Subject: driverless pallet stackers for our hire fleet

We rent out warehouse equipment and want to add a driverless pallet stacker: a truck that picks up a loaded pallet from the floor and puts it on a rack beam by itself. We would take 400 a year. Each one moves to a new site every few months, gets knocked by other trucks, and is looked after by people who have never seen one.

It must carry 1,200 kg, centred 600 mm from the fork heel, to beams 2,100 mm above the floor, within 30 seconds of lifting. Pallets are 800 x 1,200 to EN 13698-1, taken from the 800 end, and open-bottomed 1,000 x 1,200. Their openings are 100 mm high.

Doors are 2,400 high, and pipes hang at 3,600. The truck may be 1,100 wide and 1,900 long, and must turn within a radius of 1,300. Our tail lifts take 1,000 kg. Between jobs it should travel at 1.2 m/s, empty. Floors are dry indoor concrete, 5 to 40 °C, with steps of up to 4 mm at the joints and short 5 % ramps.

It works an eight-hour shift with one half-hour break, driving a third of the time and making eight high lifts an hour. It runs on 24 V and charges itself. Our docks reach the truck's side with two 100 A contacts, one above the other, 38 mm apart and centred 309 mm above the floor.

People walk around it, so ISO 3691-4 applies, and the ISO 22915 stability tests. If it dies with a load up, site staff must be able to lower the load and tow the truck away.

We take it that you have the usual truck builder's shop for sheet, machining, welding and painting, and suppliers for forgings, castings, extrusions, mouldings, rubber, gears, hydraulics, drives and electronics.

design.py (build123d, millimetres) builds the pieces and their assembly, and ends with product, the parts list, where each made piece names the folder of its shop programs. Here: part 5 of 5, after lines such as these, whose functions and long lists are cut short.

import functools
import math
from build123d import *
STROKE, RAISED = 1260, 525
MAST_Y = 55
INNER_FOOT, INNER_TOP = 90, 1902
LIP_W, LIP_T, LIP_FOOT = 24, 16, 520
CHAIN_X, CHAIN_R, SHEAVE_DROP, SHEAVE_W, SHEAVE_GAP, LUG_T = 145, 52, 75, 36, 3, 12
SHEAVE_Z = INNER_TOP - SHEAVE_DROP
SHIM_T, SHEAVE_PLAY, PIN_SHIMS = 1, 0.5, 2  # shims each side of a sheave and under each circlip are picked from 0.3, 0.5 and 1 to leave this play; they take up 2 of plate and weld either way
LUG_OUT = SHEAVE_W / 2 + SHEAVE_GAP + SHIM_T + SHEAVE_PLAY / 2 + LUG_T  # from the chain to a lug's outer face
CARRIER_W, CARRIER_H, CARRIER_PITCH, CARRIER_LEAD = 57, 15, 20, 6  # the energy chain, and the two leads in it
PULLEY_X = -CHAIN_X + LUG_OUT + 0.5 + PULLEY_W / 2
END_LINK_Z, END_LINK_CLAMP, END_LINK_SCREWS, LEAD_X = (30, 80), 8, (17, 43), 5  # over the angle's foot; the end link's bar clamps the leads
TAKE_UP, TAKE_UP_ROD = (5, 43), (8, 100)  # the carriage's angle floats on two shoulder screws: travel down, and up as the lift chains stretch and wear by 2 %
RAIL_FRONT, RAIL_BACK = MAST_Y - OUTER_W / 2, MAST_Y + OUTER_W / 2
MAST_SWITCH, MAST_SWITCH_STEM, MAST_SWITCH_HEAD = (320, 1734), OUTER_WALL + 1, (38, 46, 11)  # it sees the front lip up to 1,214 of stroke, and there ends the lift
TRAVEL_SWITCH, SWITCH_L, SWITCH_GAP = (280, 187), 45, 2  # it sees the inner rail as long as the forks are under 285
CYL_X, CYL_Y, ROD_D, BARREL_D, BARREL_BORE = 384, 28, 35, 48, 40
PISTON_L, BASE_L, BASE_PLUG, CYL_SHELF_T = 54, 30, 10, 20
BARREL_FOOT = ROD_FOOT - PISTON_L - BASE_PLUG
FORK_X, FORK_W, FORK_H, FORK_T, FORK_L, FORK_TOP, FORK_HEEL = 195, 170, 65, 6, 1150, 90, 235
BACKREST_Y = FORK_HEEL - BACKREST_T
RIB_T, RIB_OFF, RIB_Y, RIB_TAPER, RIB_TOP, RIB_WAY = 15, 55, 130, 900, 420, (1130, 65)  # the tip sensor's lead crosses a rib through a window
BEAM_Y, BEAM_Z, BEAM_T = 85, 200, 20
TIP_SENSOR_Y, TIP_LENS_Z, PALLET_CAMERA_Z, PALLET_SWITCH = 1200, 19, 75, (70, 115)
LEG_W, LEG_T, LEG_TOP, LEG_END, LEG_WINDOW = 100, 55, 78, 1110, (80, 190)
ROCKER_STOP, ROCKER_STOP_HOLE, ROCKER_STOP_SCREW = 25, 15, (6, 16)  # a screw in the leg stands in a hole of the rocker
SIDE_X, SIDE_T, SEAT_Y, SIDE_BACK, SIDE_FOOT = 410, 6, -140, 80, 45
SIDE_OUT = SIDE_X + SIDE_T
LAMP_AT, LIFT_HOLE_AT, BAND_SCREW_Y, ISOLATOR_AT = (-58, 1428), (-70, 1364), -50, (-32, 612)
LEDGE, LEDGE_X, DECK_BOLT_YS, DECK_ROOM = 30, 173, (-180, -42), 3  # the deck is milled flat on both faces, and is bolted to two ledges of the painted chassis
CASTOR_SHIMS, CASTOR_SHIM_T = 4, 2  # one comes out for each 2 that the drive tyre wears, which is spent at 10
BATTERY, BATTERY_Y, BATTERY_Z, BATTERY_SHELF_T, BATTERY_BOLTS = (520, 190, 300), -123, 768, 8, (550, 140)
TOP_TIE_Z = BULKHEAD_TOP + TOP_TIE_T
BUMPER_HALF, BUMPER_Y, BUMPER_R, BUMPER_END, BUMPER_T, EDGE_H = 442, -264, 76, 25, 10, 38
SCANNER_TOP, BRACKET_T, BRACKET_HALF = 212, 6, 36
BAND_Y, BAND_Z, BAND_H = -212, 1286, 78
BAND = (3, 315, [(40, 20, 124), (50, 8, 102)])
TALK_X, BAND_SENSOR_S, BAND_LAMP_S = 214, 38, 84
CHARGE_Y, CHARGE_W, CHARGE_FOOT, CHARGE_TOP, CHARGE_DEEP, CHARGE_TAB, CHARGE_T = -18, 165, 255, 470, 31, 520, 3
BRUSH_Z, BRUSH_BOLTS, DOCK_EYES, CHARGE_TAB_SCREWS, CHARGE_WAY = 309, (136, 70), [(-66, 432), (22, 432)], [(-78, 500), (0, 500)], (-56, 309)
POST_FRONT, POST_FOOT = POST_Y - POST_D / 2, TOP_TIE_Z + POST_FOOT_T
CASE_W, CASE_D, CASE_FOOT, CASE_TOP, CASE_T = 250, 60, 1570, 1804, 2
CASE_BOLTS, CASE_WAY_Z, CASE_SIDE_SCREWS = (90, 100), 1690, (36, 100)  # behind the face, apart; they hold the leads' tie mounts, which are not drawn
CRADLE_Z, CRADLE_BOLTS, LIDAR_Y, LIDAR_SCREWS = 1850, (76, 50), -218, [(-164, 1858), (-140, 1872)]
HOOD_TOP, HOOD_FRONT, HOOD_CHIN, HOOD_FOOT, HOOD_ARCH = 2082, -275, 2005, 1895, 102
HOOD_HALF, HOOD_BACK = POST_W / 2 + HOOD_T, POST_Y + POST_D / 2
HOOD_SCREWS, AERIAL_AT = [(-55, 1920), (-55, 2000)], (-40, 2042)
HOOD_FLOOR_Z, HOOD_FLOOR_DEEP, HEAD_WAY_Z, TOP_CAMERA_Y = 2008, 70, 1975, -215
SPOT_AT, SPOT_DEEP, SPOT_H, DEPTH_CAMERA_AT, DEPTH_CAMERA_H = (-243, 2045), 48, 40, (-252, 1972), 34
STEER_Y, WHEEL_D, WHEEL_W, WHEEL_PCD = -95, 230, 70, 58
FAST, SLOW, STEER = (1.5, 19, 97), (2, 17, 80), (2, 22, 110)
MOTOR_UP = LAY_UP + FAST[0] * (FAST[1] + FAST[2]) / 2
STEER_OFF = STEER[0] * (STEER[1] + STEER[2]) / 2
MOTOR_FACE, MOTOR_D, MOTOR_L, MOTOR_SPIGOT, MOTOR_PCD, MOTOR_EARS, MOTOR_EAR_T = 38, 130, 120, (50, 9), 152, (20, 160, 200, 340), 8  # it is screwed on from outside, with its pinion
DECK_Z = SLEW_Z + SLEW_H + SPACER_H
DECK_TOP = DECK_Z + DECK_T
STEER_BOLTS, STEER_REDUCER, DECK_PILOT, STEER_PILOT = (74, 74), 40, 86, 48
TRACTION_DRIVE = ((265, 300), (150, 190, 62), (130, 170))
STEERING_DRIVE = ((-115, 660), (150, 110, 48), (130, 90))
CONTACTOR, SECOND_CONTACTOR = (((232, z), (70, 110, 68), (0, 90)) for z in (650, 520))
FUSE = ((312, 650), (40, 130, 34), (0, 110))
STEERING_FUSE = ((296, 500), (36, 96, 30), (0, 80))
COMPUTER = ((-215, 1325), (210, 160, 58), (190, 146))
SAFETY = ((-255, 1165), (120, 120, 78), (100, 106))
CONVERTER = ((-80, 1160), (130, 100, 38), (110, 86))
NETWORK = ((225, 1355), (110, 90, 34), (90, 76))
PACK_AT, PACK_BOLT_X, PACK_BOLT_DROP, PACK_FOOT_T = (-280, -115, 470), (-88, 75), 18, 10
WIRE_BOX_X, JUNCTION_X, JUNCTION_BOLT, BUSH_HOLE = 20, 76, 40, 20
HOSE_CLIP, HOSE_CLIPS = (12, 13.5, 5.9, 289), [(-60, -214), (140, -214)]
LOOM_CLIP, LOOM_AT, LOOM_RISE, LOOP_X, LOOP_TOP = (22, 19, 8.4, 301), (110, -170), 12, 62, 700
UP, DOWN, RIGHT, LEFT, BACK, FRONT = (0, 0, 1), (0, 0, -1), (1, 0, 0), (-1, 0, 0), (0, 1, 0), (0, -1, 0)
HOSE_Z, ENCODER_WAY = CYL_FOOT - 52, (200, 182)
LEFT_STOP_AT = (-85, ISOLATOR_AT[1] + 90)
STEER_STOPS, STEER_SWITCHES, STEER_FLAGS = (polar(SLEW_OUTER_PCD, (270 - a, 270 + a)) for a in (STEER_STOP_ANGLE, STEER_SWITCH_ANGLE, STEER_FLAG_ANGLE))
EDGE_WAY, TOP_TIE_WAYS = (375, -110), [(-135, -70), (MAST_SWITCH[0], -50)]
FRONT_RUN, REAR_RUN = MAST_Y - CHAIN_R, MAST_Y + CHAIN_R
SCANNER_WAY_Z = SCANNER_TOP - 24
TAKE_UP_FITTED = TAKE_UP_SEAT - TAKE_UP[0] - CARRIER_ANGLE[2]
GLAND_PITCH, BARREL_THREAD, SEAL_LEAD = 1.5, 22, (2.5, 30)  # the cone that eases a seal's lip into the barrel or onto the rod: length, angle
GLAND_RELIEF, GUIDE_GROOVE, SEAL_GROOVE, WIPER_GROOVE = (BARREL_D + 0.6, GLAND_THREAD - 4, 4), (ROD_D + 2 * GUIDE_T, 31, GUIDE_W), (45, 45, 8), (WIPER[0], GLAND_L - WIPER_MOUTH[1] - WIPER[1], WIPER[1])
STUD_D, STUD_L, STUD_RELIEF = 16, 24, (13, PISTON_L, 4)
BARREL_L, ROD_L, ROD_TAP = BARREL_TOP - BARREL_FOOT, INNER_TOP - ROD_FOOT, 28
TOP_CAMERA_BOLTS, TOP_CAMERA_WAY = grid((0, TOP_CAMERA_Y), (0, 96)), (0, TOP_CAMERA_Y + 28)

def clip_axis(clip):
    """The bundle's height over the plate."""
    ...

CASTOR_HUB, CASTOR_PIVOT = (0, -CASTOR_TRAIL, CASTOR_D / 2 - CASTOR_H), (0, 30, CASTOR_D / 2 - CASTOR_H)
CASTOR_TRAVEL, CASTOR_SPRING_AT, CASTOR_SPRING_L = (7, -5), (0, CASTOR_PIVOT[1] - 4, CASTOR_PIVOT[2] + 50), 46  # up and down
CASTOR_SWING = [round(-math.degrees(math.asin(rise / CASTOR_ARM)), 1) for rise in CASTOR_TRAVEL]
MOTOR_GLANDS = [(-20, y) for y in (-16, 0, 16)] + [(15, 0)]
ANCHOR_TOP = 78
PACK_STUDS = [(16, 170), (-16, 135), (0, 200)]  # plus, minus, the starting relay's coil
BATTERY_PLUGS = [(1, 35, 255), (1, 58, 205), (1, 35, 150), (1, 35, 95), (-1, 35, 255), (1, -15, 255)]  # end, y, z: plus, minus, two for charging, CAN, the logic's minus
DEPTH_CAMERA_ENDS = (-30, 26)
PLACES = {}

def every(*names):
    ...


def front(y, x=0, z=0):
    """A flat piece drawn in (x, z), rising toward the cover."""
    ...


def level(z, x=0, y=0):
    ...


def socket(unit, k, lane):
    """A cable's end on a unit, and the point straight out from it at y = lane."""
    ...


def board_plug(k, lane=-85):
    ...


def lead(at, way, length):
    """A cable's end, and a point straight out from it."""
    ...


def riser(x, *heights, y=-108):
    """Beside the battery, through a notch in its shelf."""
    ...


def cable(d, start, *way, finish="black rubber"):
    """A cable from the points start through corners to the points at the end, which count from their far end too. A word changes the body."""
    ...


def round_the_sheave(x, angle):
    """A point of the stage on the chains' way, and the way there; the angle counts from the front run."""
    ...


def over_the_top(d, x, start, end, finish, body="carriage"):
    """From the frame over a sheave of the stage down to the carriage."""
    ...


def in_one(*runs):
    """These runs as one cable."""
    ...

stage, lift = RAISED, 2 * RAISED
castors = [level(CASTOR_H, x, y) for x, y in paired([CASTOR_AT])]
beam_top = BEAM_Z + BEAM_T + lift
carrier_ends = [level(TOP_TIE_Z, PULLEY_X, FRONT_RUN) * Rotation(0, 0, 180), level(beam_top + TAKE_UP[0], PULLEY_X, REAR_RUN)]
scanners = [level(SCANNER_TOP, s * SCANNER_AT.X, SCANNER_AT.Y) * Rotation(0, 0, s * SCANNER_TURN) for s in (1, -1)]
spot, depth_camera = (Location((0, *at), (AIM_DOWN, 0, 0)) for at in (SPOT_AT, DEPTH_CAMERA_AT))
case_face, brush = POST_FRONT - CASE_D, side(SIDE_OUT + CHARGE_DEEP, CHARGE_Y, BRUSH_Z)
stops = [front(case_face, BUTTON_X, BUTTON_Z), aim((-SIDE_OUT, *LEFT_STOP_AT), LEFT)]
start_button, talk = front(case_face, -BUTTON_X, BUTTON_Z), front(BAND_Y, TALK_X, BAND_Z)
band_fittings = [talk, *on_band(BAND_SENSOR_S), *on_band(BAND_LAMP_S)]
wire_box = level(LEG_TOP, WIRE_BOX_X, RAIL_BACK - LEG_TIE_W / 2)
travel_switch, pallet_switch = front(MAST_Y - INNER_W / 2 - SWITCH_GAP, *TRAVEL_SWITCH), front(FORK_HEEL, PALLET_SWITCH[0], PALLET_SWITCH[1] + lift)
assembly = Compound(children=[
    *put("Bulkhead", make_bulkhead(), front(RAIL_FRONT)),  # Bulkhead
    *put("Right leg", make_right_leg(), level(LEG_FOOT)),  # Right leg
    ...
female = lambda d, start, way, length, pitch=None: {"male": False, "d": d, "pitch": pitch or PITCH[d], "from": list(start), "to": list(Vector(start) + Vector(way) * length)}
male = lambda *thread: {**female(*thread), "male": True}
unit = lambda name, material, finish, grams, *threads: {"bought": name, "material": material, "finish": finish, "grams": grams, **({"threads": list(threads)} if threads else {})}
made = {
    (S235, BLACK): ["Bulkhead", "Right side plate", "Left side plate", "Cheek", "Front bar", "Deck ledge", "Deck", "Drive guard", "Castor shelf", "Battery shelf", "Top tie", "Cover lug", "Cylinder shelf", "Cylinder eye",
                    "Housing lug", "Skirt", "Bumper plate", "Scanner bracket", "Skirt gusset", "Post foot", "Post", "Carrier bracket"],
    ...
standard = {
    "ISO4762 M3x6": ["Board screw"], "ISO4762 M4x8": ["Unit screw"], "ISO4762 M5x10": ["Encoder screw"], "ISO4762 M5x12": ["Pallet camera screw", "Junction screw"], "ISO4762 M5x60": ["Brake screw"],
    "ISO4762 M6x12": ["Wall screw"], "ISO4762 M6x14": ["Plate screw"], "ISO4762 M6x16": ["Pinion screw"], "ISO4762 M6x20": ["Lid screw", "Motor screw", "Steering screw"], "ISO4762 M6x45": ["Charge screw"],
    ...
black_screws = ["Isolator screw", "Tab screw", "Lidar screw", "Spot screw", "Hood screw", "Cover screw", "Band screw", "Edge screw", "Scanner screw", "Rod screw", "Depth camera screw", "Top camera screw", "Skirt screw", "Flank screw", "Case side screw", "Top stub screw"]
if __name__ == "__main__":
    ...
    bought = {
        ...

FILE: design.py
        **{name + part: unit(f"P-clip {clip[0]} mm, band 12 wide, screw {clip[1]} off, rubber-lined steel, M5", material, finish, grams) for name, clip in (("Hose clip", HOSE_CLIP), ("Loom clip", LOOM_CLIP))
           for part, material, finish, grams in (("", "zinc steel", "zinc steel", 7), (" liner", "rubber", "black rubber", 2))},
        "Fitting nut": unit("panel nut M22 x 1.5", "pa6", "black plastic", 3, female(22, (0, 0, 0), UP, 6, 1.5)),
    }
    pieces = {name: {"folder": name.lower().replace(" ", "_"), "material": material, "finish": finish} for (material, finish), names in made.items() for name in names}
    pieces |= {name: {"bought": size, **({"finish": "blackened steel"} if name in black_screws else {})} for size, names in standard.items() for name in names} | bought
    pieces["Cylinder barrel"]["threads"] = [male(BARREL_D, (0, 0, BARREL_L), DOWN, BARREL_THREAD, GLAND_PITCH)]
    pieces["Gland"]["threads"] = [female(BARREL_D, (0, 0, 0), UP, GLAND_RELIEF[1], GLAND_PITCH)]
    pieces["Piston rod"]["threads"] = [female(STUD_D, (0, 0, 0), UP, ROD_TAP), female(12, (0, 0, ROD_L), DOWN, ROD_TAP)]
    pieces["Piston"]["threads"] = [male(STUD_D, (0, 0, PISTON_L + STUD_L), DOWN, STUD_L - STUD_RELIEF[2])]

    some = lambda name, *numbers: [f"{name}-{k}" for k in numbers]
    two, four, side_pad = (1, 2), (1, 2, 3, 4), ("Pad shim", "Side pad", "Pad sleeve", "Pad screw")
    bodies = {
        "frame": ["Bulkhead-1"],
        "stage": every("Inner rail", "Rail lip", "Crown", "Crown rib", "Stage tie", "Sheave lug", "Stage roller hub", "Sheave bearing inner", "Sheave spacer", "Sheave shim", "Sheave pin", "Pulley pin", "Pin shim", "Pin circlip", "Pin screw",
                       "Piston rod", "Piston", "Piston seal", "Piston guide", "Rod screw") + [c for name in ("Roller stub", *side_pad) for c in every(name)[:2]],
        "carriage": every("Backrest", "Carriage cheek", "Carriage beam", "Fork rib", "Fork", "Fork nose", "Rest pad", "Tip sensor", "Tip screw", "Pallet camera", "Pallet camera screw", "Pallet switch", "Carriage roller hub",
                          "Junction box", "Junction screw", "Take-up screw", "Take-up washer", "Carrier spring")
        + ["Switch nut-4"] + [c for name in ("Roller stub", *side_pad) for c in every(name)[2:6]] + [c for name in ("Chain anchor", "Anchor nut", "Anchor lock nut") for c in every(name)[2:]],
        "take-up": ["Carrier bracket-2", "End link-2", *some("End link screw", 3, 4)],
        "drive unit": every("Gear case", "Gear lid", "Lid dowel", "Lid screw", "Oil plug", "Plug ring", "Main bearing outer", "Tail bearing outer", "Lay bearing outer", "Wheel seal", "End cap", "Motor seal", "Traction motor", "Traction stator",
                            "Traction encoder", "Motor screw", "Motor O-ring", "Brake flange", "Brake body", "Brake release", "Brake screw", "Steering disc", "Head dowel", "Head screw", "Slewing outer ring", "Ring screw", "Flag bush", "Flag screw"),
        "drive wheel": every("Wheel shaft", "Shaft sleeve", "Wheel key", "Wheel gear", "Wheel circlip", "Wheel core", "Drive tyre", "Wheel screw", "Main bearing inner", "Tail bearing inner"),
        "lay shaft": every("Lay shaft", "Lay key", "Lay gear", "Lay bearing inner"),
        "traction rotor": every("Traction rotor", "Motor key", "Motor pinion", "Motor circlip", "Brake key", "Brake rotor"),
        "steering pinion": every("Steering output", "Steering key", "Steering pinion", "Pinion washer", "Pinion screw"),
        "steering rotor": every("Steering rotor", "Steering knob"),
        "cable pulley": every("Cable pulley"),
        **{f"sheave {k}": [f"Sheave-{k}", *some("Sheave bearing outer", 2 * k - 1, 2 * k)] for k in two},
        **{f"castor {k}": [f"Castor fork-{k}", f"Castor spring-{k}"] for k in two},
        **{f"castor arm {k}": [f"Castor arm-{k}"] for k in two},
        **{f"bogie {k}": [c for name in ("Rocker", "Rocker bush", "Load axle", "Axle pin", "Axle spacer") for c in every(name)[k - 1::2]] + some("Load bearing inner", 2 * k - 1, 2 * k, 2 * k + 3, 2 * k + 4) for k in two},
        **{f"castor wheel {k}": [f"Castor wheel-{k}"] for k in two},
        **{f"load wheel {k}": [f"Load wheel core-{k}", f"Load wheel tyre-{k}", *some("Load bearing outer", 2 * k - 1, 2 * k)] for k in four},
        **{f"stage roller {k}": [f"Stage roller-{k}"] for k in two},
        **{f"top roller {k}": [f"Top roller-{k}"] for k in two},
        **{f"carriage roller {k}": [f"Carriage roller-{k}"] for k in four},
    }

    def hinge(name, on, copy, axis=RIGHT, moves=None, **more):
        piece, _, k = copy.rpartition("-")
        return {"name": name, "type": "hinge", "on": on, "moves": moves or name, "at": list(PLACES[piece][int(k) - 1].position), "axis": axis, **more}

    travel = [-RAISED, STROKE - RAISED]
    rock = round(math.degrees(2 * math.asin((ROCKER_STOP_HOLE - ROCKER_STOP_SCREW[0]) / 4 / ROCKER_STOP)), 1)
    take_up = [-TAKE_UP[0], TAKE_UP[1]]
    on_castor = lambda k, at: list((castors[k - 1] * Location(at)).position)
    joints = [
        {"name": "lift", "type": "slide", "on": "frame", "moves": "stage", "at": [0, MAST_Y, INNER_TOP], "axis": UP, "range": travel},
        {"name": "forks", "type": "slide", "on": "stage", "moves": "carriage", "at": [0, MAST_Y, BEAM_Z + lift], "axis": UP, "range": travel},
        {"name": "take-up", "type": "slide", "on": "carriage", "moves": "take-up", "at": list(carrier_ends[1].position), "axis": UP, "range": take_up, "holds_by": "load"},
        hinge("steering", "frame", "Steering disc-1", UP, "drive unit", range=[-90, 90]),
        hinge("traction", "drive unit", "Drive tyre-1", moves="drive wheel"),
        hinge("lay shaft", "drive unit", "Lay gear-1"), hinge("traction rotor", "drive unit", "Traction rotor-1"),
        hinge("steering pinion", "frame", "Steering pinion-1", UP), hinge("steering rotor", "frame", "Steering rotor-1", UP),
        hinge("cable pulley", "stage", "Cable pulley-1"),
        *(hinge(f"sheave {k}", "stage", f"Sheave-{k}") for k in two),
        *(hinge(f"castor {k}", "frame", f"Castor fork-{k}", UP) for k in two),
        *(hinge(f"castor arm {k}", f"castor {k}", f"Castor arm-{k}", at=on_castor(k, CASTOR_PIVOT), range=CASTOR_SWING, holds_by="load") for k in two),
        *(hinge(f"castor wheel {k}", f"castor arm {k}", f"Castor wheel-{k}") for k in two),
        *(hinge(f"bogie {k}", "frame", f"Rocker-{k}", range=[-rock, rock], holds_by="load") for k in two),
        *(hinge(f"load wheel {k}", f"bogie {2 - k % 2}", f"Load wheel core-{k}") for k in four),
        *(hinge(f"stage roller {k}", "stage", f"Stage roller-{k}") for k in two),
        *(hinge(f"top roller {k}", "frame", f"Top roller-{k}") for k in two),
        *(hinge(f"carriage roller {k}", "carriage", f"Carriage roller-{k}") for k in four),
    ]
    couples = [
        {"follows": "forks", "drive": "lift", "ratio": 1, "cable": True},
        {"follows": "lay shaft", "drive": "traction", "ratio": -SLOW[2] / SLOW[1], "between": ["Lay shaft-1", "Wheel gear-1"]},
        {"follows": "traction rotor", "drive": "lay shaft", "ratio": -FAST[2] / FAST[1], "between": ["Motor pinion-1", "Lay gear-1"]},
        {"follows": "steering pinion", "drive": "steering", "ratio": -STEER[2] / STEER[1], "between": ["Steering pinion-1", "Steering disc-1"]},
        {"follows": "steering rotor", "drive": "steering pinion", "ratio": STEER_REDUCER, "between": ["Steering rotor-1", "Steering output-1"], "unit": True},
    ]

    def join(how, a, b):
        """Copy to copy in turn; a shorter list serves the longer one in even shares."""
        a, b = (every(v) if isinstance(v, str) else v for v in (a, b))
        return [[p, b[k * len(b) // len(a)], how] for k, p in enumerate(a)]

    legs, rail_pair, side_plates = every("Right leg", "Left leg"), every("Right rail", "Left rail"), every("Right side plate", "Left side plate")
    # Welds are MAG fillets of 0.7 x the thinner plate, 6 at most. Bevelled and welded through: inner rails to crown, noses to forks, bases to barrels (over their spigots, under the seals' travel).
    # The lips are welded through from both sides; each rail is then straightened, the outer beads are dressed flush, and both tracks are milled, with the inner beads.
    # The sheave lugs are welded to the crown and reamed in line before the rails go on.
    # Screen case, cradle and hood are TIG welded.
    welds = [(legs + rail_pair + side_plates + every("Cheek", "Drive guard", "Castor shelf", "Battery shelf", "Top tie"), "Bulkhead"), (legs + ["Drive guard-1"], "Leg tie"), (rail_pair, legs), (side_plates, legs),
             ("Deck ledge", "Cheek"), ("Cheek", "Front bar"), ("Castor shelf", "Cheek"), ("Castor shelf", side_plates), (side_plates, "Battery shelf"), (side_plates, "Top tie"), (rail_pair, "Top tie"),
             ("Cover lug", side_plates * 3), ("Cylinder shelf", rail_pair), ("Cylinder shelf", side_plates), ("Cylinder eye", rail_pair), ("Lifting eye", rail_pair), ("Housing lug", "Right side plate"),
             ("Cylinder base", "Cylinder barrel"),
             ("Rail lip", every("Inner rail") * 2), ("Inner rail", "Crown"), (every("Inner rail") * 2, "Stage tie"), ("Sheave lug", "Crown"), ("Crown rib", "Crown"),
             ("Roller stub", every("Inner rail") + every("Carriage cheek") * 2),
             (every("Carriage cheek", "Fork rib", "Fork"), "Backrest"), ("Carriage cheek", "Carriage beam"), (some("Fork rib", 2, 3), "Carriage beam"), (some("Fork rib", 1, 4), "Carriage cheek"),
             ("Fork rib", "Fork"), ("Fork nose", "Fork"), ("Fork rib", "Fork nose"), ("Rest pad", "Fork"),
             (every("Bumper plate", "Scanner bracket", "Skirt gusset"), "Skirt"), ("Post", "Post foot"), ("Screen back", "Screen case"), ("Cradle cheek", "Cradle back"), ("Hood cheek", "Hood roof"), ("Hood cheek", "Hood floor")]
    pressed = [("Load bearing outer", "Load wheel core"), ("Axle pin", every("Load axle") * 2), ("Pivot pin", "Pivot axle"), ("Rocker bush", "Rocker"), ("Sheave bearing outer", "Sheave"),
               (every("Stage roller hub", "Carriage roller hub"), "Roller stub"), ("Top roller hub", "Top stub"),
               (every("Main bearing outer", "Wheel seal", "End cap", "Lid dowel", "Head dowel"), "Gear case"), ("Motor seal", "Traction motor"), ("Steering knob", "Steering rotor"),
               (every("Main bearing inner", "Tail bearing inner", "Wheel gear"), "Wheel shaft"), (every("Lay bearing inner", "Lay gear"), "Lay shaft"),
               (["Cable bush-1"], "Bulkhead"), (["Cable bush-2"], ["Castor shelf-2"]), (some("Cable bush", 3, 4, 5, 6), "Top tie"), ("Post bush", "Post"),
               ("Rod seal", "Gland"), ("Piston seal", "Piston"),  # the U-cups are sprung into their grooves and sit tight there
               (every("Pack motor", "Pack tank"), "Pack block")]  # the pack comes with motor and tank bolted on
    clipped = [("Wheel circlip", "Wheel shaft"), ("Motor circlip", "Traction rotor"), ("Base circlip", "Cylinder base"), ("Pin circlip", every("Sheave pin", "Pulley pin")),
               ("Rod guide", "Gland"), ("Piston guide", "Piston")]
    glued = [(every("Speaker", "Microphone"), "Band"), ("Band rib", "Band"), ("Dock eye", "Charge housing"), ("Screen glass", "Screen")]  # with a gap-filling methacrylate; the glass comes bonded
    joins = [j for how, pairs in (("weld", welds), ("press", pressed), ("snap", clipped), ("glue", glued)) for a, b in pairs for j in join(how, a, b)]

    def step(way, distance, *items):
        """One step; an item is a copy, a group, or a piece with all its copies."""
        return [{"put": [c for item in items for c in (every(item) if item in PLACES else [item])], "from": list(way), "travel": distance}]

    def axial(name, distance=60, sign=1, only=None):
        """Each copy comes along its own z axis."""
        ways = {}
        for k, place in enumerate(PLACES[name], 1):
            if only is None or k in only:
                ways.setdefault(tuple(round(sign * v, 4) + 0.0 for v in place.z_axis.direction), []).append(f"{name}-{k}")
        return [s for way, copies in ways.items() for s in step(way, distance, *copies)]

    def group(name, first, *steps):
        return [{"group": name, "steps": [{"put": first if isinstance(first, list) else every(first) if first in PLACES else [first]}, *(s for part in steps for s in part)]}]

    def path(moves, *copies):
        return [{"put": list(copies), "path": [list(m) for m in moves]}]

    bearing = lambda name, k: [f"{name} inner-{k}", f"{name} outer-{k}"]
    out = lambda k: RIGHT if k % 2 else LEFT
    inward = lambda k: LEFT if k % 2 else RIGHT
    order = [
        # The chassis weldment
        {"put": ["Bulkhead-1"]}, *step(BACK, 100, *legs), *step(UP, 100, "Leg tie"), *step(BACK, 200, *rail_pair), *step(FRONT, 250, "Cheek"), *step(UP, 40, "Deck ledge"), *step(FRONT, 60, "Front bar"), *step(BACK, 200, "Drive guard"),
        *step(FRONT, 250, "Castor shelf"), *step(FRONT, 250, "Battery shelf"), *step(FRONT, 200, "Top tie"),
        *(s for k in two for s in step(out(k), 120, f"Cylinder shelf-{k}", f"Cylinder eye-{k}") + step(out(k), 60, side_plates[k - 1])), *step(FRONT, 60, "Cover lug"),
        *step(BACK, 60, "Lifting eye"), *step(RIGHT, 40, "Housing lug"),
        *axial("Cable bush", 15), *axial("Charge grommet", 15),

        # Free wheels
        *(s for k in four for s in
          group(f"load wheel {k}", [f"Load wheel core-{k}", f"Load wheel tyre-{k}"], step(inward(k), 30, *bearing("Load bearing", 2 * k - 1)), step(out(k), 30, *bearing("Load bearing", 2 * k)))),
        *(s for k in four for s in group(f"rocker {k}", f"Rocker-{k}", step(out(k), 15, f"Rocker bush-{k}"))),
        *(s for k in two for s in [
            *group(f"bogie {k}", f"@rocker {k}", step(out(k), 20, *some("Load axle", k, k + 2)), step(UP, 40, *some("Axle pin", k, k + 2)), step(out(k), 80, *some("Axle spacer", k, k + 2)),
                   step(out(k), 80, f"@load wheel {k}", f"@load wheel {k + 2}"), step(out(k), 20, *some("Axle spacer", k + 4, k + 6)), step(out(k), 20, f"@rocker {k + 2}"), step(UP, 40, *some("Axle pin", k + 4, k + 6))),
            *step(UP, 100, f"@bogie {k}"), *step(out(k), 120, f"Pivot axle-{k}")]),
        *axial("Pivot pin", 60), *axial("Rocker stop", 25),
        *(s for k in reversed(range(CASTOR_SHIMS)) for s in step(DOWN, 160, *some("Castor shim", 2 * k + 1, 2 * k + 2))),
        *(s for k in two for s in step(DOWN, 200, *(f"Castor {part}-{k}" for part in ("plate", "fork", "arm", "spring", "wheel")))), *axial("Castor screw", 30),

        # Drive and steering
        *group("lay shaft", "Lay shaft", axial("Lay key", 15), step(LEFT, 50, "Lay gear"), step(LEFT, 30, *bearing("Lay bearing", 1))),
        *group("traction motor", every("Traction motor", "Traction stator", "Traction encoder", "Traction rotor"), step(RIGHT, 50, "Motor seal"), step(RIGHT, 50, "Motor O-ring"),
               axial("Motor key", 8), step(RIGHT, 60, "Motor pinion"), step(RIGHT, 40, "Motor circlip"), axial("Brake key", 10), step(LEFT, 60, "Brake flange", "Brake body", "Brake release", "Brake rotor"), axial("Brake screw", 70)),
        *group("drive unit", "Gear case", step(RIGHT, 120, *bearing("Main bearing", 1)), step(LEFT, 30, "Wheel seal"), axial("Lid dowel", 30),
               step(LEFT, 150, "Wheel shaft"), step(RIGHT, 110, "Shaft sleeve"), axial("Wheel key", 12), step(RIGHT, 80, "@lay shaft"), step(RIGHT, 60, "Wheel gear"), step(RIGHT, 30, "Wheel circlip"),
               step(RIGHT, 30, *bearing("Lay bearing", 2)), step(RIGHT, 30, *bearing("Tail bearing", 1)), step(LEFT, 15, "End cap"), step(RIGHT, 40, "Gear lid"), axial("Lid screw", 30), axial("Plug ring", 10), axial("Oil plug", 20),
               step(LEFT, 60, "@traction motor"), axial("Motor screw", 30), step(LEFT, 80, "Wheel core", "Drive tyre"), axial("Wheel screw", 30),
               axial("Head dowel", 20), step(UP, 40, "Steering disc"), axial("Head screw", 40), step(UP, 40, "Slewing outer ring", "Slewing inner ring"), axial("Ring screw", 50), axial("Flag bush", 20), axial("Flag screw", 50), step(UP, 30, "Slewing spacer")),
        *axial("Deck shim", 20), *step(FRONT, 300, "Deck"), *axial("Deck bolt", 60), *axial("Steering stop", 25), *step(DOWN, 500, "@drive unit"), *axial("Deck screw", 60), *axial("Limit switch", 40), *axial("Switch nut", 40, only=two),
        *group("steering motor", every("Steering motor", "Steering rotor", "Steering output", "Steering knob"), axial("Steering key", 12)),
        *step(UP, 84, "@steering motor"), *axial("Steering screw", 220), *path([(0, 0, -25), (0, -200, 0)], "Steering pinion-1"), *axial("Pinion washer", 10), *axial("Pinion screw", 20),

        # Cylinders
        *(s for k in two for s in [
            *group(f"piston {k}", f"Piston-{k}", step(DOWN, 40, f"Piston guide-{k}"), step(DOWN, 20, f"Piston seal-{k}")),
            *group(f"gland {k}", f"Gland-{k}", step(UP, 50, f"Rod guide-{k}"), step(UP, 40, f"Rod seal-{k}"), step(UP, 20, f"Wiper-{k}")),
            *group(f"ram {k}", f"Piston rod-{k}", step(DOWN, 800, f"@gland {k}"), step(DOWN, 40, f"@piston {k}")),
            *group(f"cylinder {k}", f"Cylinder barrel-{k}", step(DOWN, 30, f"Cylinder base-{k}"), step(UP, 850, f"@ram {k}")),
            *step(UP, 1500, f"@cylinder {k}")]),
        *step(DOWN, 15, "Base circlip"), *axial("Burst valve", 20), *axial("Eye screw", 30), *axial("Eye nut", 20), *step(UP, 100, "Height encoder"), *axial("Encoder screw", 20),

        # Carriage and stage
        *(s for k in four for s in group(f"anchor {k}", f"Chain anchor-{k}", step(DOWN, 60, f"Anchor lock nut-{k}"))),
        *step(UP, 60, "@anchor 1"), *step(UP, 60, "@anchor 2"), *axial("Anchor nut", 30, only=[1]), *axial("Anchor nut", 30, only=[2]),
        *(s for k, way in zip(two, (FRONT, BACK)) for s in group(f"carrier end {k}", f"Carrier bracket-{k}", step(way, 30, f"End link-{k}"), axial("End link screw", 20, only=(2 * k - 1, 2 * k)))),
        *group("carriage", "Backrest", step(FRONT, 60, "Carriage cheek"), step(DOWN, 80, "Fork"), path([(0, -1000, 0)], *every("Fork rib")), step(BACK, 40, "Fork nose"), step(DOWN, 70, "Rest pad"),
               step(FRONT, 120, "Carriage beam"), axial("Roller stub", 30, only=range(3, 7)),
               *(step(out(k), 30, f"Carriage roller hub-{k}", f"Carriage roller-{k}") for k in four), *(axial(name, 25, only=range(3, 7)) for name in side_pad), axial("Pallet switch", 50), axial("Switch nut", 40, only=[4]),
               step(DOWN, 70, "Tip sensor"), axial("Tip screw", 20), axial("Pallet camera", 30), axial("Pallet camera screw", 20), step(UP, 60, "Junction box"), axial("Junction screw", 20),
               step(UP, 60, "@anchor 3"), step(UP, 60, "@anchor 4"), axial("Anchor nut", 30, only=(3, 4)),
               step(UP, 60, "@carrier end 2"), axial("Carrier spring", 60), axial("Take-up washer", 20), axial("Take-up screw", 120)),
        *(s for k in two for s in group(f"sheave {k}", f"Sheave-{k}", step(out(k), 30, *bearing("Sheave bearing", 2 * k - 1)),
                                         *(step(inward(k), 30, f"Sheave spacer-{k + n}") for n in (4, 6)), step(inward(k), 30, *bearing("Sheave bearing", 2 * k)))),
        *group("pulley", "Pulley pin", step(LEFT, 150, "Cable pulley")),
        *(s for k in two for s in group(f"inner rail {k}", f"Inner rail-{k}", step(out(k), 40, *some("Rail lip", k, k + 2)))),
        *group("crown", "Crown", step(UP, 40, "Crown rib"), step(DOWN, 100, "Sheave lug")),

        *group("stage", "@crown", *(step(DOWN, 50, f"@inner rail {k}") for k in two), step(BACK, 150, "Stage tie"),
               axial("Roller stub", 50, only=two), *(step(out(k), 40, f"Stage roller hub-{k}", f"Stage roller-{k}") for k in two), *(axial(name, 25, only=two) for name in side_pad),
               step(DOWN, 120, "@sheave 1"), step(DOWN, 120, "@sheave 2"), step(DOWN, 70, *some("Sheave spacer", *four)), step(DOWN, 70, "Sheave shim"), path([(2 * LUG_OUT + 9, 0, 0), (0, 0, -100), (-40, 0, 0), (0, -150, 0)], "Sheave pin-1"), step(RIGHT, 80, "@pulley"),
               *(axial("Pin shim", 15, only=(2 * k + 1, 2 * k + 2)) for k in range(PIN_SHIMS)), axial("Pin circlip", 15), axial("Pin screw", 25), step(DOWN, 1100, "@carriage")),
        *step(UP, 1400, "@stage"), *axial("Rod screw", 60),
        *(s for k, x in ((1, LIP_W), (2, -LIP_W)) for s in [
            *group(f"top roller {k}", f"Top stub-{k}", step(inward(k), 40, f"Top roller hub-{k}", f"Top roller-{k}"), *(axial(name, 25, only=[k + 6]) for name in side_pad)),
            *path([(0, 0, 230), (x, 0, 0), (0, 200, 0)], f"@top roller {k}")]), *axial("Top stub screw", 30),
        *step(UP, 50, "@carrier end 1"), *axial("Carrier screw", 30), *axial("Mast switch", 30), *axial("Travel switch", 40), *axial("Switch nut", 30, only=[3]),

        # Power and controls
        *step(FRONT, 250, "Pack block", "Lowering knob", "Pack tank", "Pack motor"), *axial("Pack screw", 250), *step(FRONT, 250, "Traction controller", "Steering drive", "Main contactor", "Main fuse", "Steering fuse"), *axial("Wall screw", 20),
        *step(UP, 30, "Hose clip", "Hose clip liner", "Loom clip", "Loom clip liner"), *axial("Clip screw", 20),
        *step(FRONT, 250, "Battery"), *axial("Battery screw", 25),
        *group("controls", "Controller plate", step(FRONT, 30, "Computer", "Safety controller", "Converter", "Network switch"), axial("Unit screw", 20), axial("Standoff", 15), axial("Stop board", 15), axial("Board screw", 15)),
        *step(FRONT, 200, "@controls"), *axial("Plate screw", 25), *step(RIGHT, 70, "Isolator", "Isolator knob"), *axial("Isolator screw", 20),
        *axial("Side lamp", 20), *axial("Stop button", 25, only=[2]), *axial("Stop contacts", 12, only=[2]),

        # Skirt and charging block
        *group("skirt", "Skirt", step(DOWN, 30, "Bumper plate"), step(UP, 40, "Scanner bracket"), step(FRONT, 40, "Skirt gusset"), axial("Scanner grommet", 12), step(DOWN, 50, "Edge rail", "Edge rubber"), axial("Edge screw", 25),
               *(step((s * math.sqrt(0.5), -math.sqrt(0.5), 0), 80, f"Scanner-{k}", f"Scanner display-{k}") for k, s in ((1, 1), (2, -1))), axial("Scanner screw", 20)),
        *step(FRONT, 320, "@skirt"), *step(BACK, 180, "Skirt shim"), *axial("Skirt screw", 20),
        *group("charge housing", "Charge housing", axial("Dock eye", 40, -1)), *step(RIGHT, 30, "@charge housing"), *axial("Tab screw", 20), *axial("Flank screw", 15), *step(RIGHT, 30, "Charge block", "Charge strip"), *axial("Charge screw", 60),

        # Sensor tower
        *group("screen case", "Screen case", step(BACK, 70, "Screen back"), axial("Stop button", 25, only=[1]), axial("Start button", 25),
               path([(0, 15, 0), (0, 0, 100), (0, -80, 0)], "Stop contacts-1", "Start contacts-1"), axial("Case side screw", 15), axial("Case side nut", 15)),
        *group("cradle", "Cradle back", step(FRONT, 180, "Cradle cheek")), *group("hood", "Hood roof", step(DOWN, 200, "Hood cheek"), step(FRONT, 80, "Hood floor")),
        *group("sensor head", "@hood", step(FRONT, 120, "Spot lamp", "Spot lens"), axial("Spot screw", 20), step(DOWN, 20, "Camera yoke"), axial("Yoke screw", 20), step(DOWN, 60, "Depth camera"), axial("Depth camera screw", 20)),
        *group("tower", "Post", step(DOWN, 20, "Post foot"), axial("Post bush", 15), step(FRONT, 30, "@screen case"), axial("Case screw", 80), step(FRONT, 80, "Screen", "Screen glass"), axial("Screen screw", 20),
               step(FRONT, 30, "@cradle"), axial("Cradle screw", 30), step(FRONT, 150, "Lidar", "Lidar window"), axial("Lidar screw", 20),
               step(UP, 200, "@sensor head"), axial("Hood screw", 20), axial("Top camera", 20), axial("Top camera screw", 20), axial("Aerial", 20)),
        *step(FRONT, 250, "@tower"), *axial("Post screw", 35),

        # Covers
        *group("band", "Band", step(BACK, 200, "Band rib"), axial("Speaker", 20), axial("Microphone", 20), axial("Talk button", 30), axial("Band sensor", 30), axial("Band lamp", 30), axial("Fitting nut", 30)),
        *step(FRONT, 220, "@band"), *axial("Band screw", 25), *(s for k, x in ((1, -20), (2, 20)) for s in path([(x, 0, 0), (0, 0, -75), (0, -250, 0)], f"Band nut-{k}")), *step(FRONT, 250, "Cap"), *step(FRONT, 150, "Cover"), *axial("Cover washer", 30), *axial("Cover screw", 30),
    ]

    # Supply rails
    #   24 V power: battery 150 Ah, 300 A peak > isolator > 200 A fuse > two main contactors in series > pump 110 A and traction controller 200 A peak (25 mm2);
    #     from there by a 40 A fuse the steering drive, 21 A, 50 A peak (6 mm2)
    #   24 V key line: 5 A fuse > traction controller, and on in the CAN cable to the steering drive. Both stay awake through a stop, and precharge from it before the contactors close.
    #   24 V logic: 15 A fuse > converter, 12.5 A > computer 2.5 A with its sensors, network switch 1.5 A with the cameras and the lidar, safety controller 1 A with its sensors, stop board 5 A
    #   Battery, pump, drives and converter have a plus and a minus lead each; the other cables have several cores. The frame carries no current.
    #   charging: brush plate, 100 A > the battery's own switch (25 mm2), which keeps the strips dead off the dock
    # Drives
    #   traction motor: three phases (16 mm2) and encoder from the traction controller, through the slewing ring
    #   brake: stop board, behind both relays, by way of the traction controller's release contact
    #   steering motor: power and encoder leads from the steering drive, which also reads both limit switches
    #   pump's starting relay and lowering valve: stop board, behind both relays
    #   without power: with the isolator and the cover off, the pack's red knob lets the load down; then the steering motor's yellow knob sets the drive wheel straight,
    #     the tow bar is pinned to the cheeks' eyes, and only then is the brake's red lever locked open
    # Stop circuit, two channels to ISO 3691-4
    #   inputs of the safety controller: both stop buttons, start button, scanners, switch edge, mast switch, travel switch, fork tip sensors, pallet switch,
    #     and, looped through the drives, the traction encoder's two channels and the steering angle
    #   outputs: safe torque off of both drives, and the stop board's two force-guided relays. The first feeds one contactor; both in series feed the other, the brake, the pump and the valve.
    #   Either channel thus takes torque and power off, closes the brake, and leaves the load on the check valve. The relays' and contactors' opening contacts are read back before each start.
    #   It switches the scanners' fields by speed, and allows 0.3 m/s forks first, or with the forks over the travel switch's height; from that speed a stop rocks the raised truck by under 1 degree.
    # Other inputs and outputs
    #   computer: screen, aerials, speaker, microphone, talk button, band sensors, dock eyes, stop board; CAN to the battery, and on through steering drive and traction controller to the height encoder
    #   network switch: lidar, depth camera, ceiling camera, and over the pulley the pallet camera
    #   stop board: spot lamp, side lamps and band lamps
    # The fixed runs are tied to each other and to the shelves every 200 mm; the ties are not drawn
    RED_LEAD, ORANGE_LEAD, GREY_LEAD = "red rubber", "orange rubber", "grey rubber"
    battery_plug = lambda k, x: [(s * reach, BATTERY_Y + y, BATTERY_Z + z) for s, y, z in [BATTERY_PLUGS[k]] for reach in (BATTERY[0] / 2 + 8, x)]
    isolator = lambda up, length: lead((SIDE_OUT - 42, ISOLATOR_AT[0] - 22, ISOLATOR_AT[1] + up), FRONT, length)
    on_pack = lambda x, y, z: Vector(PACK_AT) + (x, y, z)
    pack_stud = lambda k, length: lead(on_pack(PACK_STUDS[k][0], -65, PACK_STUDS[k][1]), FRONT, length)
    burst_valve = lambda s: lead((s * CYL_X, CYL_Y - 30, HOSE_Z), FRONT, 62)
    behind = lambda place, depth, length: lead((place * level(-depth)).position, -place.z_axis.direction, length)
    brush_stud = lambda off, length: lead((SIDE_OUT + CHARGE_DEEP, CHARGE_WAY[0] + off, CHARGE_WAY[1] + off), LEFT, length)
    motor_top, above_battery = WHEEL_D / 2 + MOTOR_UP + MOTOR_D / 2 + 8, BATTERY_Z + BATTERY[2] + 24
    fork_run, fork_lane = FORK_TOP + lift - 22, FORK_X - RIB_OFF - RIB_T - 4.5

    hose_z, limit_switches = DECK_TOP + clip_axis(HOSE_CLIP), [(x, STEER_Y + y, DECK_Z - 1.5 + SWITCH_L) for x, y in STEER_SWITCHES]

    def up_the_bore(d, start, rise, off, reach, *way, finish):
        """From the drive unit up through the slewing ring, over in a loose loop, and down through the clip, off its axis. The 650 to the clip take the steering's twist, 140 degrees a metre."""
        lane, z, turn = LOOM_AT[1] + off[0], DECK_TOP + clip_axis(LOOM_CLIP) + off[1], LOOP_TOP + rise
        loop = [(*start[-1][:2], turn), (LOOP_X + off[1], lane, turn), (LOOP_X + off[1], lane, z)]
        over_the_bolt = [(LOOM_AT[0] + 15, lane, z), (LEDGE_X - 15, lane, z + LOOM_RISE), (reach, lane, z + LOOM_RISE)]
        return cable(d, ["drive unit", *start], "frame", *loop, *over_the_bolt, *way, finish=finish)

    def to_traction(d, start, rise, off, k, finish):
        end = socket(TRACTION_DRIVE, k, LOOM_AT[1] + off[0])
        return up_the_bore(d, start, rise, off, end[0][0], end, finish=finish)

    def down_the_post(d, start, turn, end):
        """From a point in the post down to the height turn, then forward to a socket."""
        x, y, _ = start[-1]
        return cable(d, start, (x, y, turn), (x, end[1][1] - 8, turn), end)

    link_foot, link_top = ([end.position.Z + z for end in carrier_ends] for z in END_LINK_Z)
    carrier_sides = [PULLEY_X + s * (CARRIER_W - CARRIER_H) / 2 for s in (1, -1)]

    def to_the_carriage(s, start, *way):
        """From a controller up through the top tie, through the energy chain and the clamps at both its ends, and in a slack loop to the junction box."""
        x, (way_x, way_y), box_x = PULLEY_X + s * LEAD_X, TOP_TIE_WAYS[0], JUNCTION_X - 10 * s
        fixed = cable(CARRIER_LEAD, start, *way, (way_x + 3 * s, way_y - 3, 1410), (way_x + 3 * s, way_y + 1, TOP_TIE_Z + 22), (way_x + 12 + 6 * s, -14 - 4 * s, TOP_TIE_Z + 14), lead((x, FRONT_RUN, link_foot[0]), DOWN, 19))
        loop = cable(CARRIER_LEAD, ["take-up", *lead((x, REAR_RUN, link_foot[1]), DOWN, 21)], (x, 175, link_foot[1] - 21), "carriage", (x + 50, 175, beam_top + 120), lead((box_x, REAR_RUN, beam_top + 42), UP, 78))
        return in_one(fixed, over_the_top(CARRIER_LEAD, x, link_top[0], link_top[1], "black rubber", "take-up"), loop)

    def carrier_bars():
        """The energy chain's cross-bars, as far from its ends and from the pulley as each run always reaches."""
        axle, arc = SHEAVE_Z + RAISED, round(math.pi * CHAIN_R / CARRIER_PITCH)
        places = [("stage", *round_the_sheave(0, k * math.pi / arc)[1][1:]) for k in range(arc + 1)]
        for body, y, end, shortest in (("frame", FRONT_RUN, link_top[0], SHEAVE_Z - link_top[0]), ("take-up", REAR_RUN, link_top[1], axle - link_top[1] - (STROKE - RAISED) - TAKE_UP[1])):
            places += [p for along in range(CARRIER_PITCH, int(shortest), CARRIER_PITCH) for p in ((body, y, end + along), ("stage", y, axle - along))]
        return [cable(CARRIER_PITCH / 2, [body, (carrier_sides[0], y, z)], [(carrier_sides[1], y, z)], finish="black plastic") for body, y, z in places]

    patch = lambda d, a, j, b, k, lane: cable(d, socket(a, j, lane), socket(b, k, lane), finish=GREY_LEAD)
    cables = [
        # Lift: two leaf chains BL446 of 44 kN, the encoder's wire and the oil hoses. Each chain is drawn as two cords
        *(over_the_top(12, s * CHAIN_X + x, TOP_TIE_Z + ANCHOR_TOP, beam_top + ANCHOR_TOP, "blackened steel") for s in (1, -1) for x in (6, -6)),
        cable(1, [(WIRE_BOX_X, wire_box.position.Y + 10, LEG_TOP + 76)], "carriage", [(WIRE_BOX_X, wire_box.position.Y + 10, BEAM_Z + lift)], finish="stainless steel"),
        cable(12, lead(on_pack(26, -84, 0), RIGHT, 60), (-120, HOSE_CLIPS[0][1], hose_z), (335, HOSE_CLIPS[0][1], hose_z), (CYL_X - 2, -125, HOSE_Z + 25), burst_valve(1)),
        cable(12, lead(on_pack(-26, -84, 0), LEFT, 46), (-CYL_X, -125, HOSE_Z + 45), burst_valve(-1)),

        # Power
        cable(10, battery_plug(0, SIDE_OUT - 42), isolator(11, 34), finish=RED_LEAD),
        cable(10, isolator(-11, 80), socket(FUSE, 3, -134), finish=RED_LEAD),
        cable(10, socket(FUSE, 0, -134), socket(CONTACTOR, 1, -134), finish=RED_LEAD),
        cable(10, socket(CONTACTOR, 2, -129), socket(SECOND_CONTACTOR, 0, -129), finish=RED_LEAD),
        cable(10, socket(SECOND_CONTACTOR, 1, -215), pack_stud(0, 35), finish=RED_LEAD),
        cable(10, socket(SECOND_CONTACTOR, 2, -130), socket(TRACTION_DRIVE, 0, -130), finish=RED_LEAD),
        cable(10, battery_plug(1, 352), (352, -65, 610), (352, -126, 545), (318, -126, 460), socket(TRACTION_DRIVE, 3, -126)),
        cable(10, socket(TRACTION_DRIVE, 2, -126), (283, -126, 510), (283, -215, 510), (-200, -215, 510), pack_stud(1, 35)),
        cable(10, battery_plug(2, 338), (338, -88, 500), (366, -48, 420), brush_stud(8, 81), finish=RED_LEAD),
        cable(10, battery_plug(3, 325), (325, -88, 470), (352, -64, 390), brush_stud(-8, 95)),
        cable(6, socket(TRACTION_DRIVE, 1, -112), socket(STEERING_FUSE, 1, -112), finish=RED_LEAD),
        cable(6, socket(STEERING_FUSE, 0, -140), (296, -140, 575), (-62, -140, 575), socket(STEERING_DRIVE, 11, -140), finish=RED_LEAD),
        cable(6, socket(TRACTION_DRIVE, 9, -148), (265, -148, 315), (265, -148, 565), (-97, -148, 565), socket(STEERING_DRIVE, 10, -148)),
        cable(4, socket(FUSE, 2, -154), (301, -154, 590), (301, -154, 300), socket(TRACTION_DRIVE, 10, -154), finish=RED_LEAD),

        # Drives
        *(to_traction(8, [(x, STEER_Y + y, motor_top)], rise, off, k, ORANGE_LEAD) for (x, y), rise, off, k in zip(MOTOR_GLANDS, (0, 10, 20), ((-5.6, 0), (5.6, 0), (0, 6)), (6, 5, 7))),
        to_traction(5, [(MOTOR_GLANDS[3][0], STEER_Y, motor_top)], -12, (3.5, -7), 4, GREY_LEAD),
        up_the_bore(4, [(-117, STEER_Y, motor_top - 21.5), (-117, STEER_Y, motor_top), (-50, STEER_Y - 27, motor_top), (0, STEER_Y - 27, motor_top)], -22, (-3, -7.3),
                    190, (225, -204, 490), (340, -204, 490), (340, -170, 690), *riser(324, 716, above_battery + 30, y=-100), board_plug(7), finish=GREY_LEAD),
        cable(4, socket(TRACTION_DRIVE, 15, -140), (338, -140, 300), (338, -160, 420), (338, -156, 680), *riser(316, 706, above_battery + 36, y=-100), board_plug(7, -76), finish=GREY_LEAD),
        cable(8, lead((STEER_OFF - 38, STEER_Y, DECK_TOP + 182), LEFT, 50), (44, -138, 660), socket(STEERING_DRIVE, 7, -138), finish=ORANGE_LEAD),
        cable(5, lead((STEER_OFF - 38, STEER_Y, DECK_TOP + 150), LEFT, 54), (40, -131, 600), (-150, -131, 600), socket(STEERING_DRIVE, 8, -110), finish=GREY_LEAD),
        cable(3, lead(limit_switches[0], UP, 20), (-133, -160, 560), socket(STEERING_DRIVE, 9, -160)),
        cable(3, lead(limit_switches[1], UP, 40), (-115, -172, 560), (-115, -172, 640), socket(STEERING_DRIVE, 6, -160)),
        cable(4, pack_stud(2, 20), (-200, -200, 730), (100, -200, 730), (340, -135, 730), *riser(340, 750, above_battery), board_plug(3)),
        cable(4, lead(on_pack(77, -20, 15), RIGHT, 18), (-185, -126, 740), (348, -126, 740), *riser(348, 756, above_battery + 6), board_plug(4)),
        cable(5, socket(CONTACTOR, 3, -146), (356, -146, 700), *riser(356, 735, above_battery + 12), board_plug(5)),
        cable(5, socket(SECOND_CONTACTOR, 3, -182), (270, -182, 520), (270, -182, 690), *riser(324, 722, above_battery + 22), board_plug(6)),

        # Logic supply and buses
        cable(6, socket(FUSE, 1, -108), (332, -108, 690), *riser(332, above_battery - 8), (310, -122, above_battery - 8), (100, -122, above_battery - 8), socket(CONVERTER, 5, -108), finish=RED_LEAD),
        cable(6, battery_plug(5, 300), (300, -138, above_battery + 4), (-20, -138, above_battery + 4), socket(CONVERTER, 4, -122)),
        patch(5, CONVERTER, 0, COMPUTER, 17, -116), patch(5, CONVERTER, 1, NETWORK, 3, -100), patch(5, CONVERTER, 3, SAFETY, 11, -135),
        cable(6, socket(CONVERTER, 2, -96), board_plug(0, -96), finish=RED_LEAD),
        patch(5, COMPUTER, 5, NETWORK, 0, -124), patch(5, COMPUTER, 14, SAFETY, 1, -132),
        cable(5, socket(SAFETY, 7, -142), (60, -142, 1120), board_plug(1, -110), finish=GREY_LEAD),
        cable(5, socket(COMPUTER, 16, -126), (60, -126, 1190), board_plug(2, -104), finish=GREY_LEAD),
        cable(5, socket(COMPUTER, 12, -122), (-332, -122, 1230), *riser(-332, above_battery, 745), (-345, -170, 745), (-200, -185, 745), socket(STEERING_DRIVE, 0, -150), finish=GREY_LEAD),
        cable(5, socket(STEERING_DRIVE, 1, -196), (318, -196, 620), socket(TRACTION_DRIVE, 11, -196), finish=GREY_LEAD),
        cable(5, lead((WIRE_BOX_X + 33, wire_box.position.Y, LEG_TOP + 30), RIGHT, ENCODER_WAY[0] - WIRE_BOX_X - 33), (ENCODER_WAY[0], 30, ENCODER_WAY[1]), (ENCODER_WAY[0], -115, ENCODER_WAY[1]),
              socket(TRACTION_DRIVE, 12, -115), finish=GREY_LEAD),
        cable(5, battery_plug(4, 324), (-324, -100, 1230), (-335, -118, 1300), socket(COMPUTER, 6, -118), finish=GREY_LEAD),

        # Safety
        cable(6, socket(TRACTION_DRIVE, 14, -184), (330, -184, 244), (330, -184, 690), *riser(308, 722, above_battery - 18), (270, -130, above_battery - 18), (-180, -130, above_battery - 18), socket(SAFETY, 15, -130), finish=GREY_LEAD),
        cable(6, socket(STEERING_DRIVE, 2, -165), (-190, -176, 745), (-316, -160, 745), *riser(-316, 745, 1000, y=-100), socket(SAFETY, 12, -150), finish=GREY_LEAD),
        cable(4, lead((travel_switch * level(SWITCH_L)).position, FRONT, 90), (348, -134, 215), (348, -146, 400), (348, -148, 660), *riser(316, 716, above_battery - 4), (270, -146, above_battery - 4), (-200, -146, above_battery - 4),
              socket(SAFETY, 14, -146)),
        cable(5, lead((scanners[0] * level(SCANNER_WAY_Z - SCANNER_TOP, 0, 30)).position, (-1, 1, 0), 44), (366, -172, 280), *riser(364, 350, above_battery - 16), (300, -160, above_battery - 10), socket(SAFETY, 10, -160)),
        cable(5, lead((scanners[1] * level(SCANNER_WAY_Z - SCANNER_TOP, 0, 30)).position, (1, 1, 0), 44), (-366, -172, 280), *riser(-366, 350, above_battery), socket(SAFETY, 9, -150)),
        cable(4, lead((-BUMPER_HALF, -165, 50), RIGHT, BUMPER_HALF - 375), *riser(-375, 50, above_battery), socket(SAFETY, 8, -140)),
        cable(5, behind(stops[1], SIDE_T + 36, 24), (-350, LEFT_STOP_AT[0], above_battery), (-345, -140, 1150), socket(SAFETY, 4, -140)),
        *(down_the_post(4, [*behind(place, CASE_T + 36, 13), (x, POST_FRONT - 9, CASE_WAY_Z), (x, -66, CASE_WAY_Z)], 1222 - x, socket(SAFETY, k, -150)) for place, x, k in ((stops[0], 5, 3), (start_button, -5, 2))),
        cable(3, [(MAST_SWITCH[0], RAIL_FRONT - 5.5, z) for z in (MAST_SWITCH[1] - 24, 1500)], (MAST_SWITCH[0], -50, 1475), (MAST_SWITCH[0], -50, 1200), (280, -168, 1165), socket(SAFETY, 6, -168)),

        # Tower
        down_the_post(5, [(0, case_face + 36, CASE_WAY_Z + 6), (0, -56, CASE_WAY_Z + 6)], 1415, socket(COMPUTER, 4, -120)),
        *(down_the_post(3, lead((s * (HOOD_HALF - 9), *AERIAL_AT), (-s, 0, 0), 30), 1424 + 2 * s, socket(COMPUTER, k, -126)) for s, k in ((1, 3), (-1, 0))),
        down_the_post(6, [(0, LIDAR_Y + 92, CRADLE_Z + 5), (0, -44, CRADLE_Z + 5)], 1400, socket(NETWORK, 1, -96)),
        down_the_post(5, [*behind(depth_camera * front(0), DEPTH_CAMERA_ENDS[1], 16), (0, -140, HEAD_WAY_Z - 3), (0, -68, HEAD_WAY_Z - 3), (20, -66, 1900)], 1390, socket(NETWORK, 2, -104)),
        down_the_post(5, [*lead((*TOP_CAMERA_WAY, HOOD_TOP), DOWN, HOOD_TOP - HEAD_WAY_Z - 4), (4, -56, HEAD_WAY_Z + 4), (20, -54, 1900)], 1380, socket(NETWORK, 4, -110)),
        down_the_post(4, [*behind(spot * front(0, -20, -10), SPOT_DEEP / 2, 20), (-5, -140, HEAD_WAY_Z + 3), (-5, -62, HEAD_WAY_Z + 3), (-20, -60, 1900)], 1270, board_plug(8, -100)),

        # Band, lamps and dock
        cable(4, lead((0, BAND_Y + BAND[0] + 24, BAND_Z), BACK, 30), (-90, -132, 1305), socket(COMPUTER, 11, -132)),
        cable(4, lead((-TALK_X, BAND_Y + BAND[0] + 8, BAND_Z), BACK, 40), (-198, -135, 1286), socket(COMPUTER, 15, -108)),
        cable(4, behind(talk, 24, 30), (150, -134, 1305), (-90, -116, 1342), socket(COMPUTER, 10, -116)),
        cable(4, behind(band_fittings[1], 24, 22), (260, -133, 1300), (200, -133, 1350), (-180, -133, 1350), socket(COMPUTER, 9, -133)),
        cable(4, behind(band_fittings[2], 24, 22), socket(COMPUTER, 7, -135)),
        cable(4, behind(band_fittings[3], 24, 22), board_plug(12)),
        cable(4, behind(band_fittings[4], 24, 22), (-310, -130, 1262), (60, -130, 1262), board_plug(10)),
        cable(4, lead((SIDE_OUT - 12, *LAMP_AT), LEFT, 30), (374, LAMP_AT[0], 1290), (260, -80, 1270), board_plug(11, -80)),
        cable(4, lead((12 - SIDE_OUT, *LAMP_AT), RIGHT, 30), (-374, LAMP_AT[0], 1290), (-335, -108, 1254), (60, -108, 1254), board_plug(9)),
        *(cable(3, lead((SIDE_OUT + 22, y, z - 11), DOWN, 30), (SIDE_OUT + 22, way, 360), (SIDE_OUT + 22, way, 322), (x, way, 322), *riser(x, 360, 1200), (x - 40, -124, 1300), (x - 50, -134, 1365 + 6 * k), (0, -170 - 5 * k, 1365), socket(COMPUTER, 1 + k, -170 - 5 * k))
          for k, ((y, z), way, x) in enumerate(zip(DOCK_EYES, (-66, -60), (394, 400)))),

        # To the carriage, and on it. The leads run in a plastic energy chain, 57 x 15, over the pulley; it is drawn as its two sides and its cross-bars
        *(over_the_top(CARRIER_H, x, *link_top, "black plastic", "take-up") for x in carrier_sides), *carrier_bars(),
        to_the_carriage(1, socket(NETWORK, 5, -134), (-132, -134, 1410)),
        to_the_carriage(-1, socket(SAFETY, 0, -130), (-346, -130, 1215), (-346, -130, 1410), (-138, -146, 1410)),
        cable(5, ["carriage", *lead((JUNCTION_X - 8, REAR_RUN + 14, beam_top + 22), BACK, 50)], lead((0, BACKREST_Y - 20, PALLET_CAMERA_Z + lift + 18), UP, 70)),
        cable(4, ["carriage", *lead((JUNCTION_X + 8, REAR_RUN + 14, beam_top + 34), BACK, 24)], lead((pallet_switch * level(SWITCH_L)).position, FRONT, 40)),
        *(cable(4, ["carriage", *lead((JUNCTION_X + 22 * s, REAR_RUN + 14, beam_top + 14), BACK, 30)], (s * fork_lane, 180, beam_top - 40), (s * fork_lane, 180, fork_run), (s * fork_lane, RIB_WAY[0] + 8, fork_run),
                (s * FORK_X, RIB_WAY[0] + 8, fork_run), [(s * FORK_X, TIP_SENSOR_Y - 14, fork_run)]) for s in (1, -1)),
    ]

    PAYLOAD = 1200
    load_centre = FORK_HEEL + 600
    product = {
        "name": "Driverless pallet stacker",
        "yearly": 400,
        "pieces": pieces,
        "bodies": bodies,
        "joins": joins,
        "joints": joints,
        "couples": couples,
        "stops": [{"joint": "lift", "at": travel[0], "between": ["Piston-1", "Cylinder base-1"]}, {"joint": "lift", "at": travel[1], "between": ["Piston-1", "Gland-1"]},
                  *({"joint": f"bogie {k}", "at": s * rock, "between": [f"Rocker-{k}", f"Rocker stop-{k}"]} for k in two for s in (1, -1)),
                  *({"joint": f"castor arm {k}", "at": at, "between": [f"Castor arm-{k}", f"Castor fork-{k}"]} for k in two for at in CASTOR_SWING),
                  *({"joint": "take-up", "at": at, "between": ["Carrier bracket-2", stop]} for at, stop in zip(take_up, ("Carriage beam-1", "Take-up washer-1")))],
        "springs": [{"copy": f"Castor spring-{k}", "from": [f"castor arm {k}", on_castor(k, CASTOR_SPRING_AT)], "to": [f"castor {k}", on_castor(k, Vector(CASTOR_SPRING_AT) + (0, CASTOR_SPRING_L, 0))]} for k in two]
        + [{"copy": f"Carrier spring-{k}", "from": ["take-up", list(seat.position)], "to": ["carriage", list(seat.position + (0, 0, TAKE_UP_FITTED))]} for k, seat in zip(two, PLACES["Carrier spring"])],
        "drives": [
            # Two 40 mm pistons at 130 and 140 bar, 7.6 l/min. It has no brake: the pack's check valve holds the load
            {"joint": "lift", "by": ["Cylinder barrel-1", "Piston-1"], "rated": 32600, "peak": 35100, "speed": 50, "brake": True},
            # 3.8 and 11 N m through 24 to 1 at 95 %: 1.5 m/s. The brake holds the laden truck on 8 %; one size up would pitch the empty truck onto its bumper.
            {"joint": "traction", "by": ["Traction stator-1", "Traction rotor-1"], "rated": 86, "peak": 250, "speed": 749, "brake": True},
            # 1.27 and 2.5 N m through 200 to 1 at 80 %.
            {"joint": "steering", "by": ["Steering motor-1", "Steering rotor-1"], "rated": 200, "peak": 400, "speed": 90},
        ],
        "tools": [{"on": "Fork-1", "at": [0, load_centre, FORK_TOP + lift], "payload_kg": PAYLOAD}],  # the load centre, midway between the forks
        "rolls": {"along": BACK, "driven_by": "traction",
                  "wheels": [["traction", "Drive tyre-1"], *([f"load wheel {k}", f"Load wheel tyre-{k}"] for k in four), *([f"castor wheel {k}", f"Castor wheel-{k}"] for k in two)]},
        "carries": [{"on": every("Fork"), "newtons": round(PAYLOAD * 9.81)}],
        "cables": cables,
        "order": order,
        "show": [{"move": {"lift": 40}, "seconds": 0.5}, {"move": {"traction": 400}, "seconds": 1.2}, {"move": {"lift": travel[0] + 60}, "seconds": 1.4},
                 {"move": {"steering": 70}, "seconds": 0.6}, {"move": {"steering": 0}, "seconds": 0.6}, {"move": {"lift": travel[1] - 20}, "seconds": 2},
                 {"move": {"traction": 0}, "seconds": 1.2}, {"move": {"lift": 0}, "seconds": 1.2}],
        "spec": {"grams": 800000, "volts": 24, "run_hours": 8,
                 "loads": [*({"in": tube, "bar": 140} for tube in every("Cylinder barrel")), {"joint": "traction", "newton_metres": 250}, {"joint": "steering", "newton_metres": 400}],
                 "flows": [{"of": "oil", "bar": 140, "in": [s * CYL_X, CYL_Y - 25, HOSE_Z], "out": [s * CYL_X, CYL_Y, BARREL_FOOT + 100], "bore": 5} for s in (1, -1)]},
    }
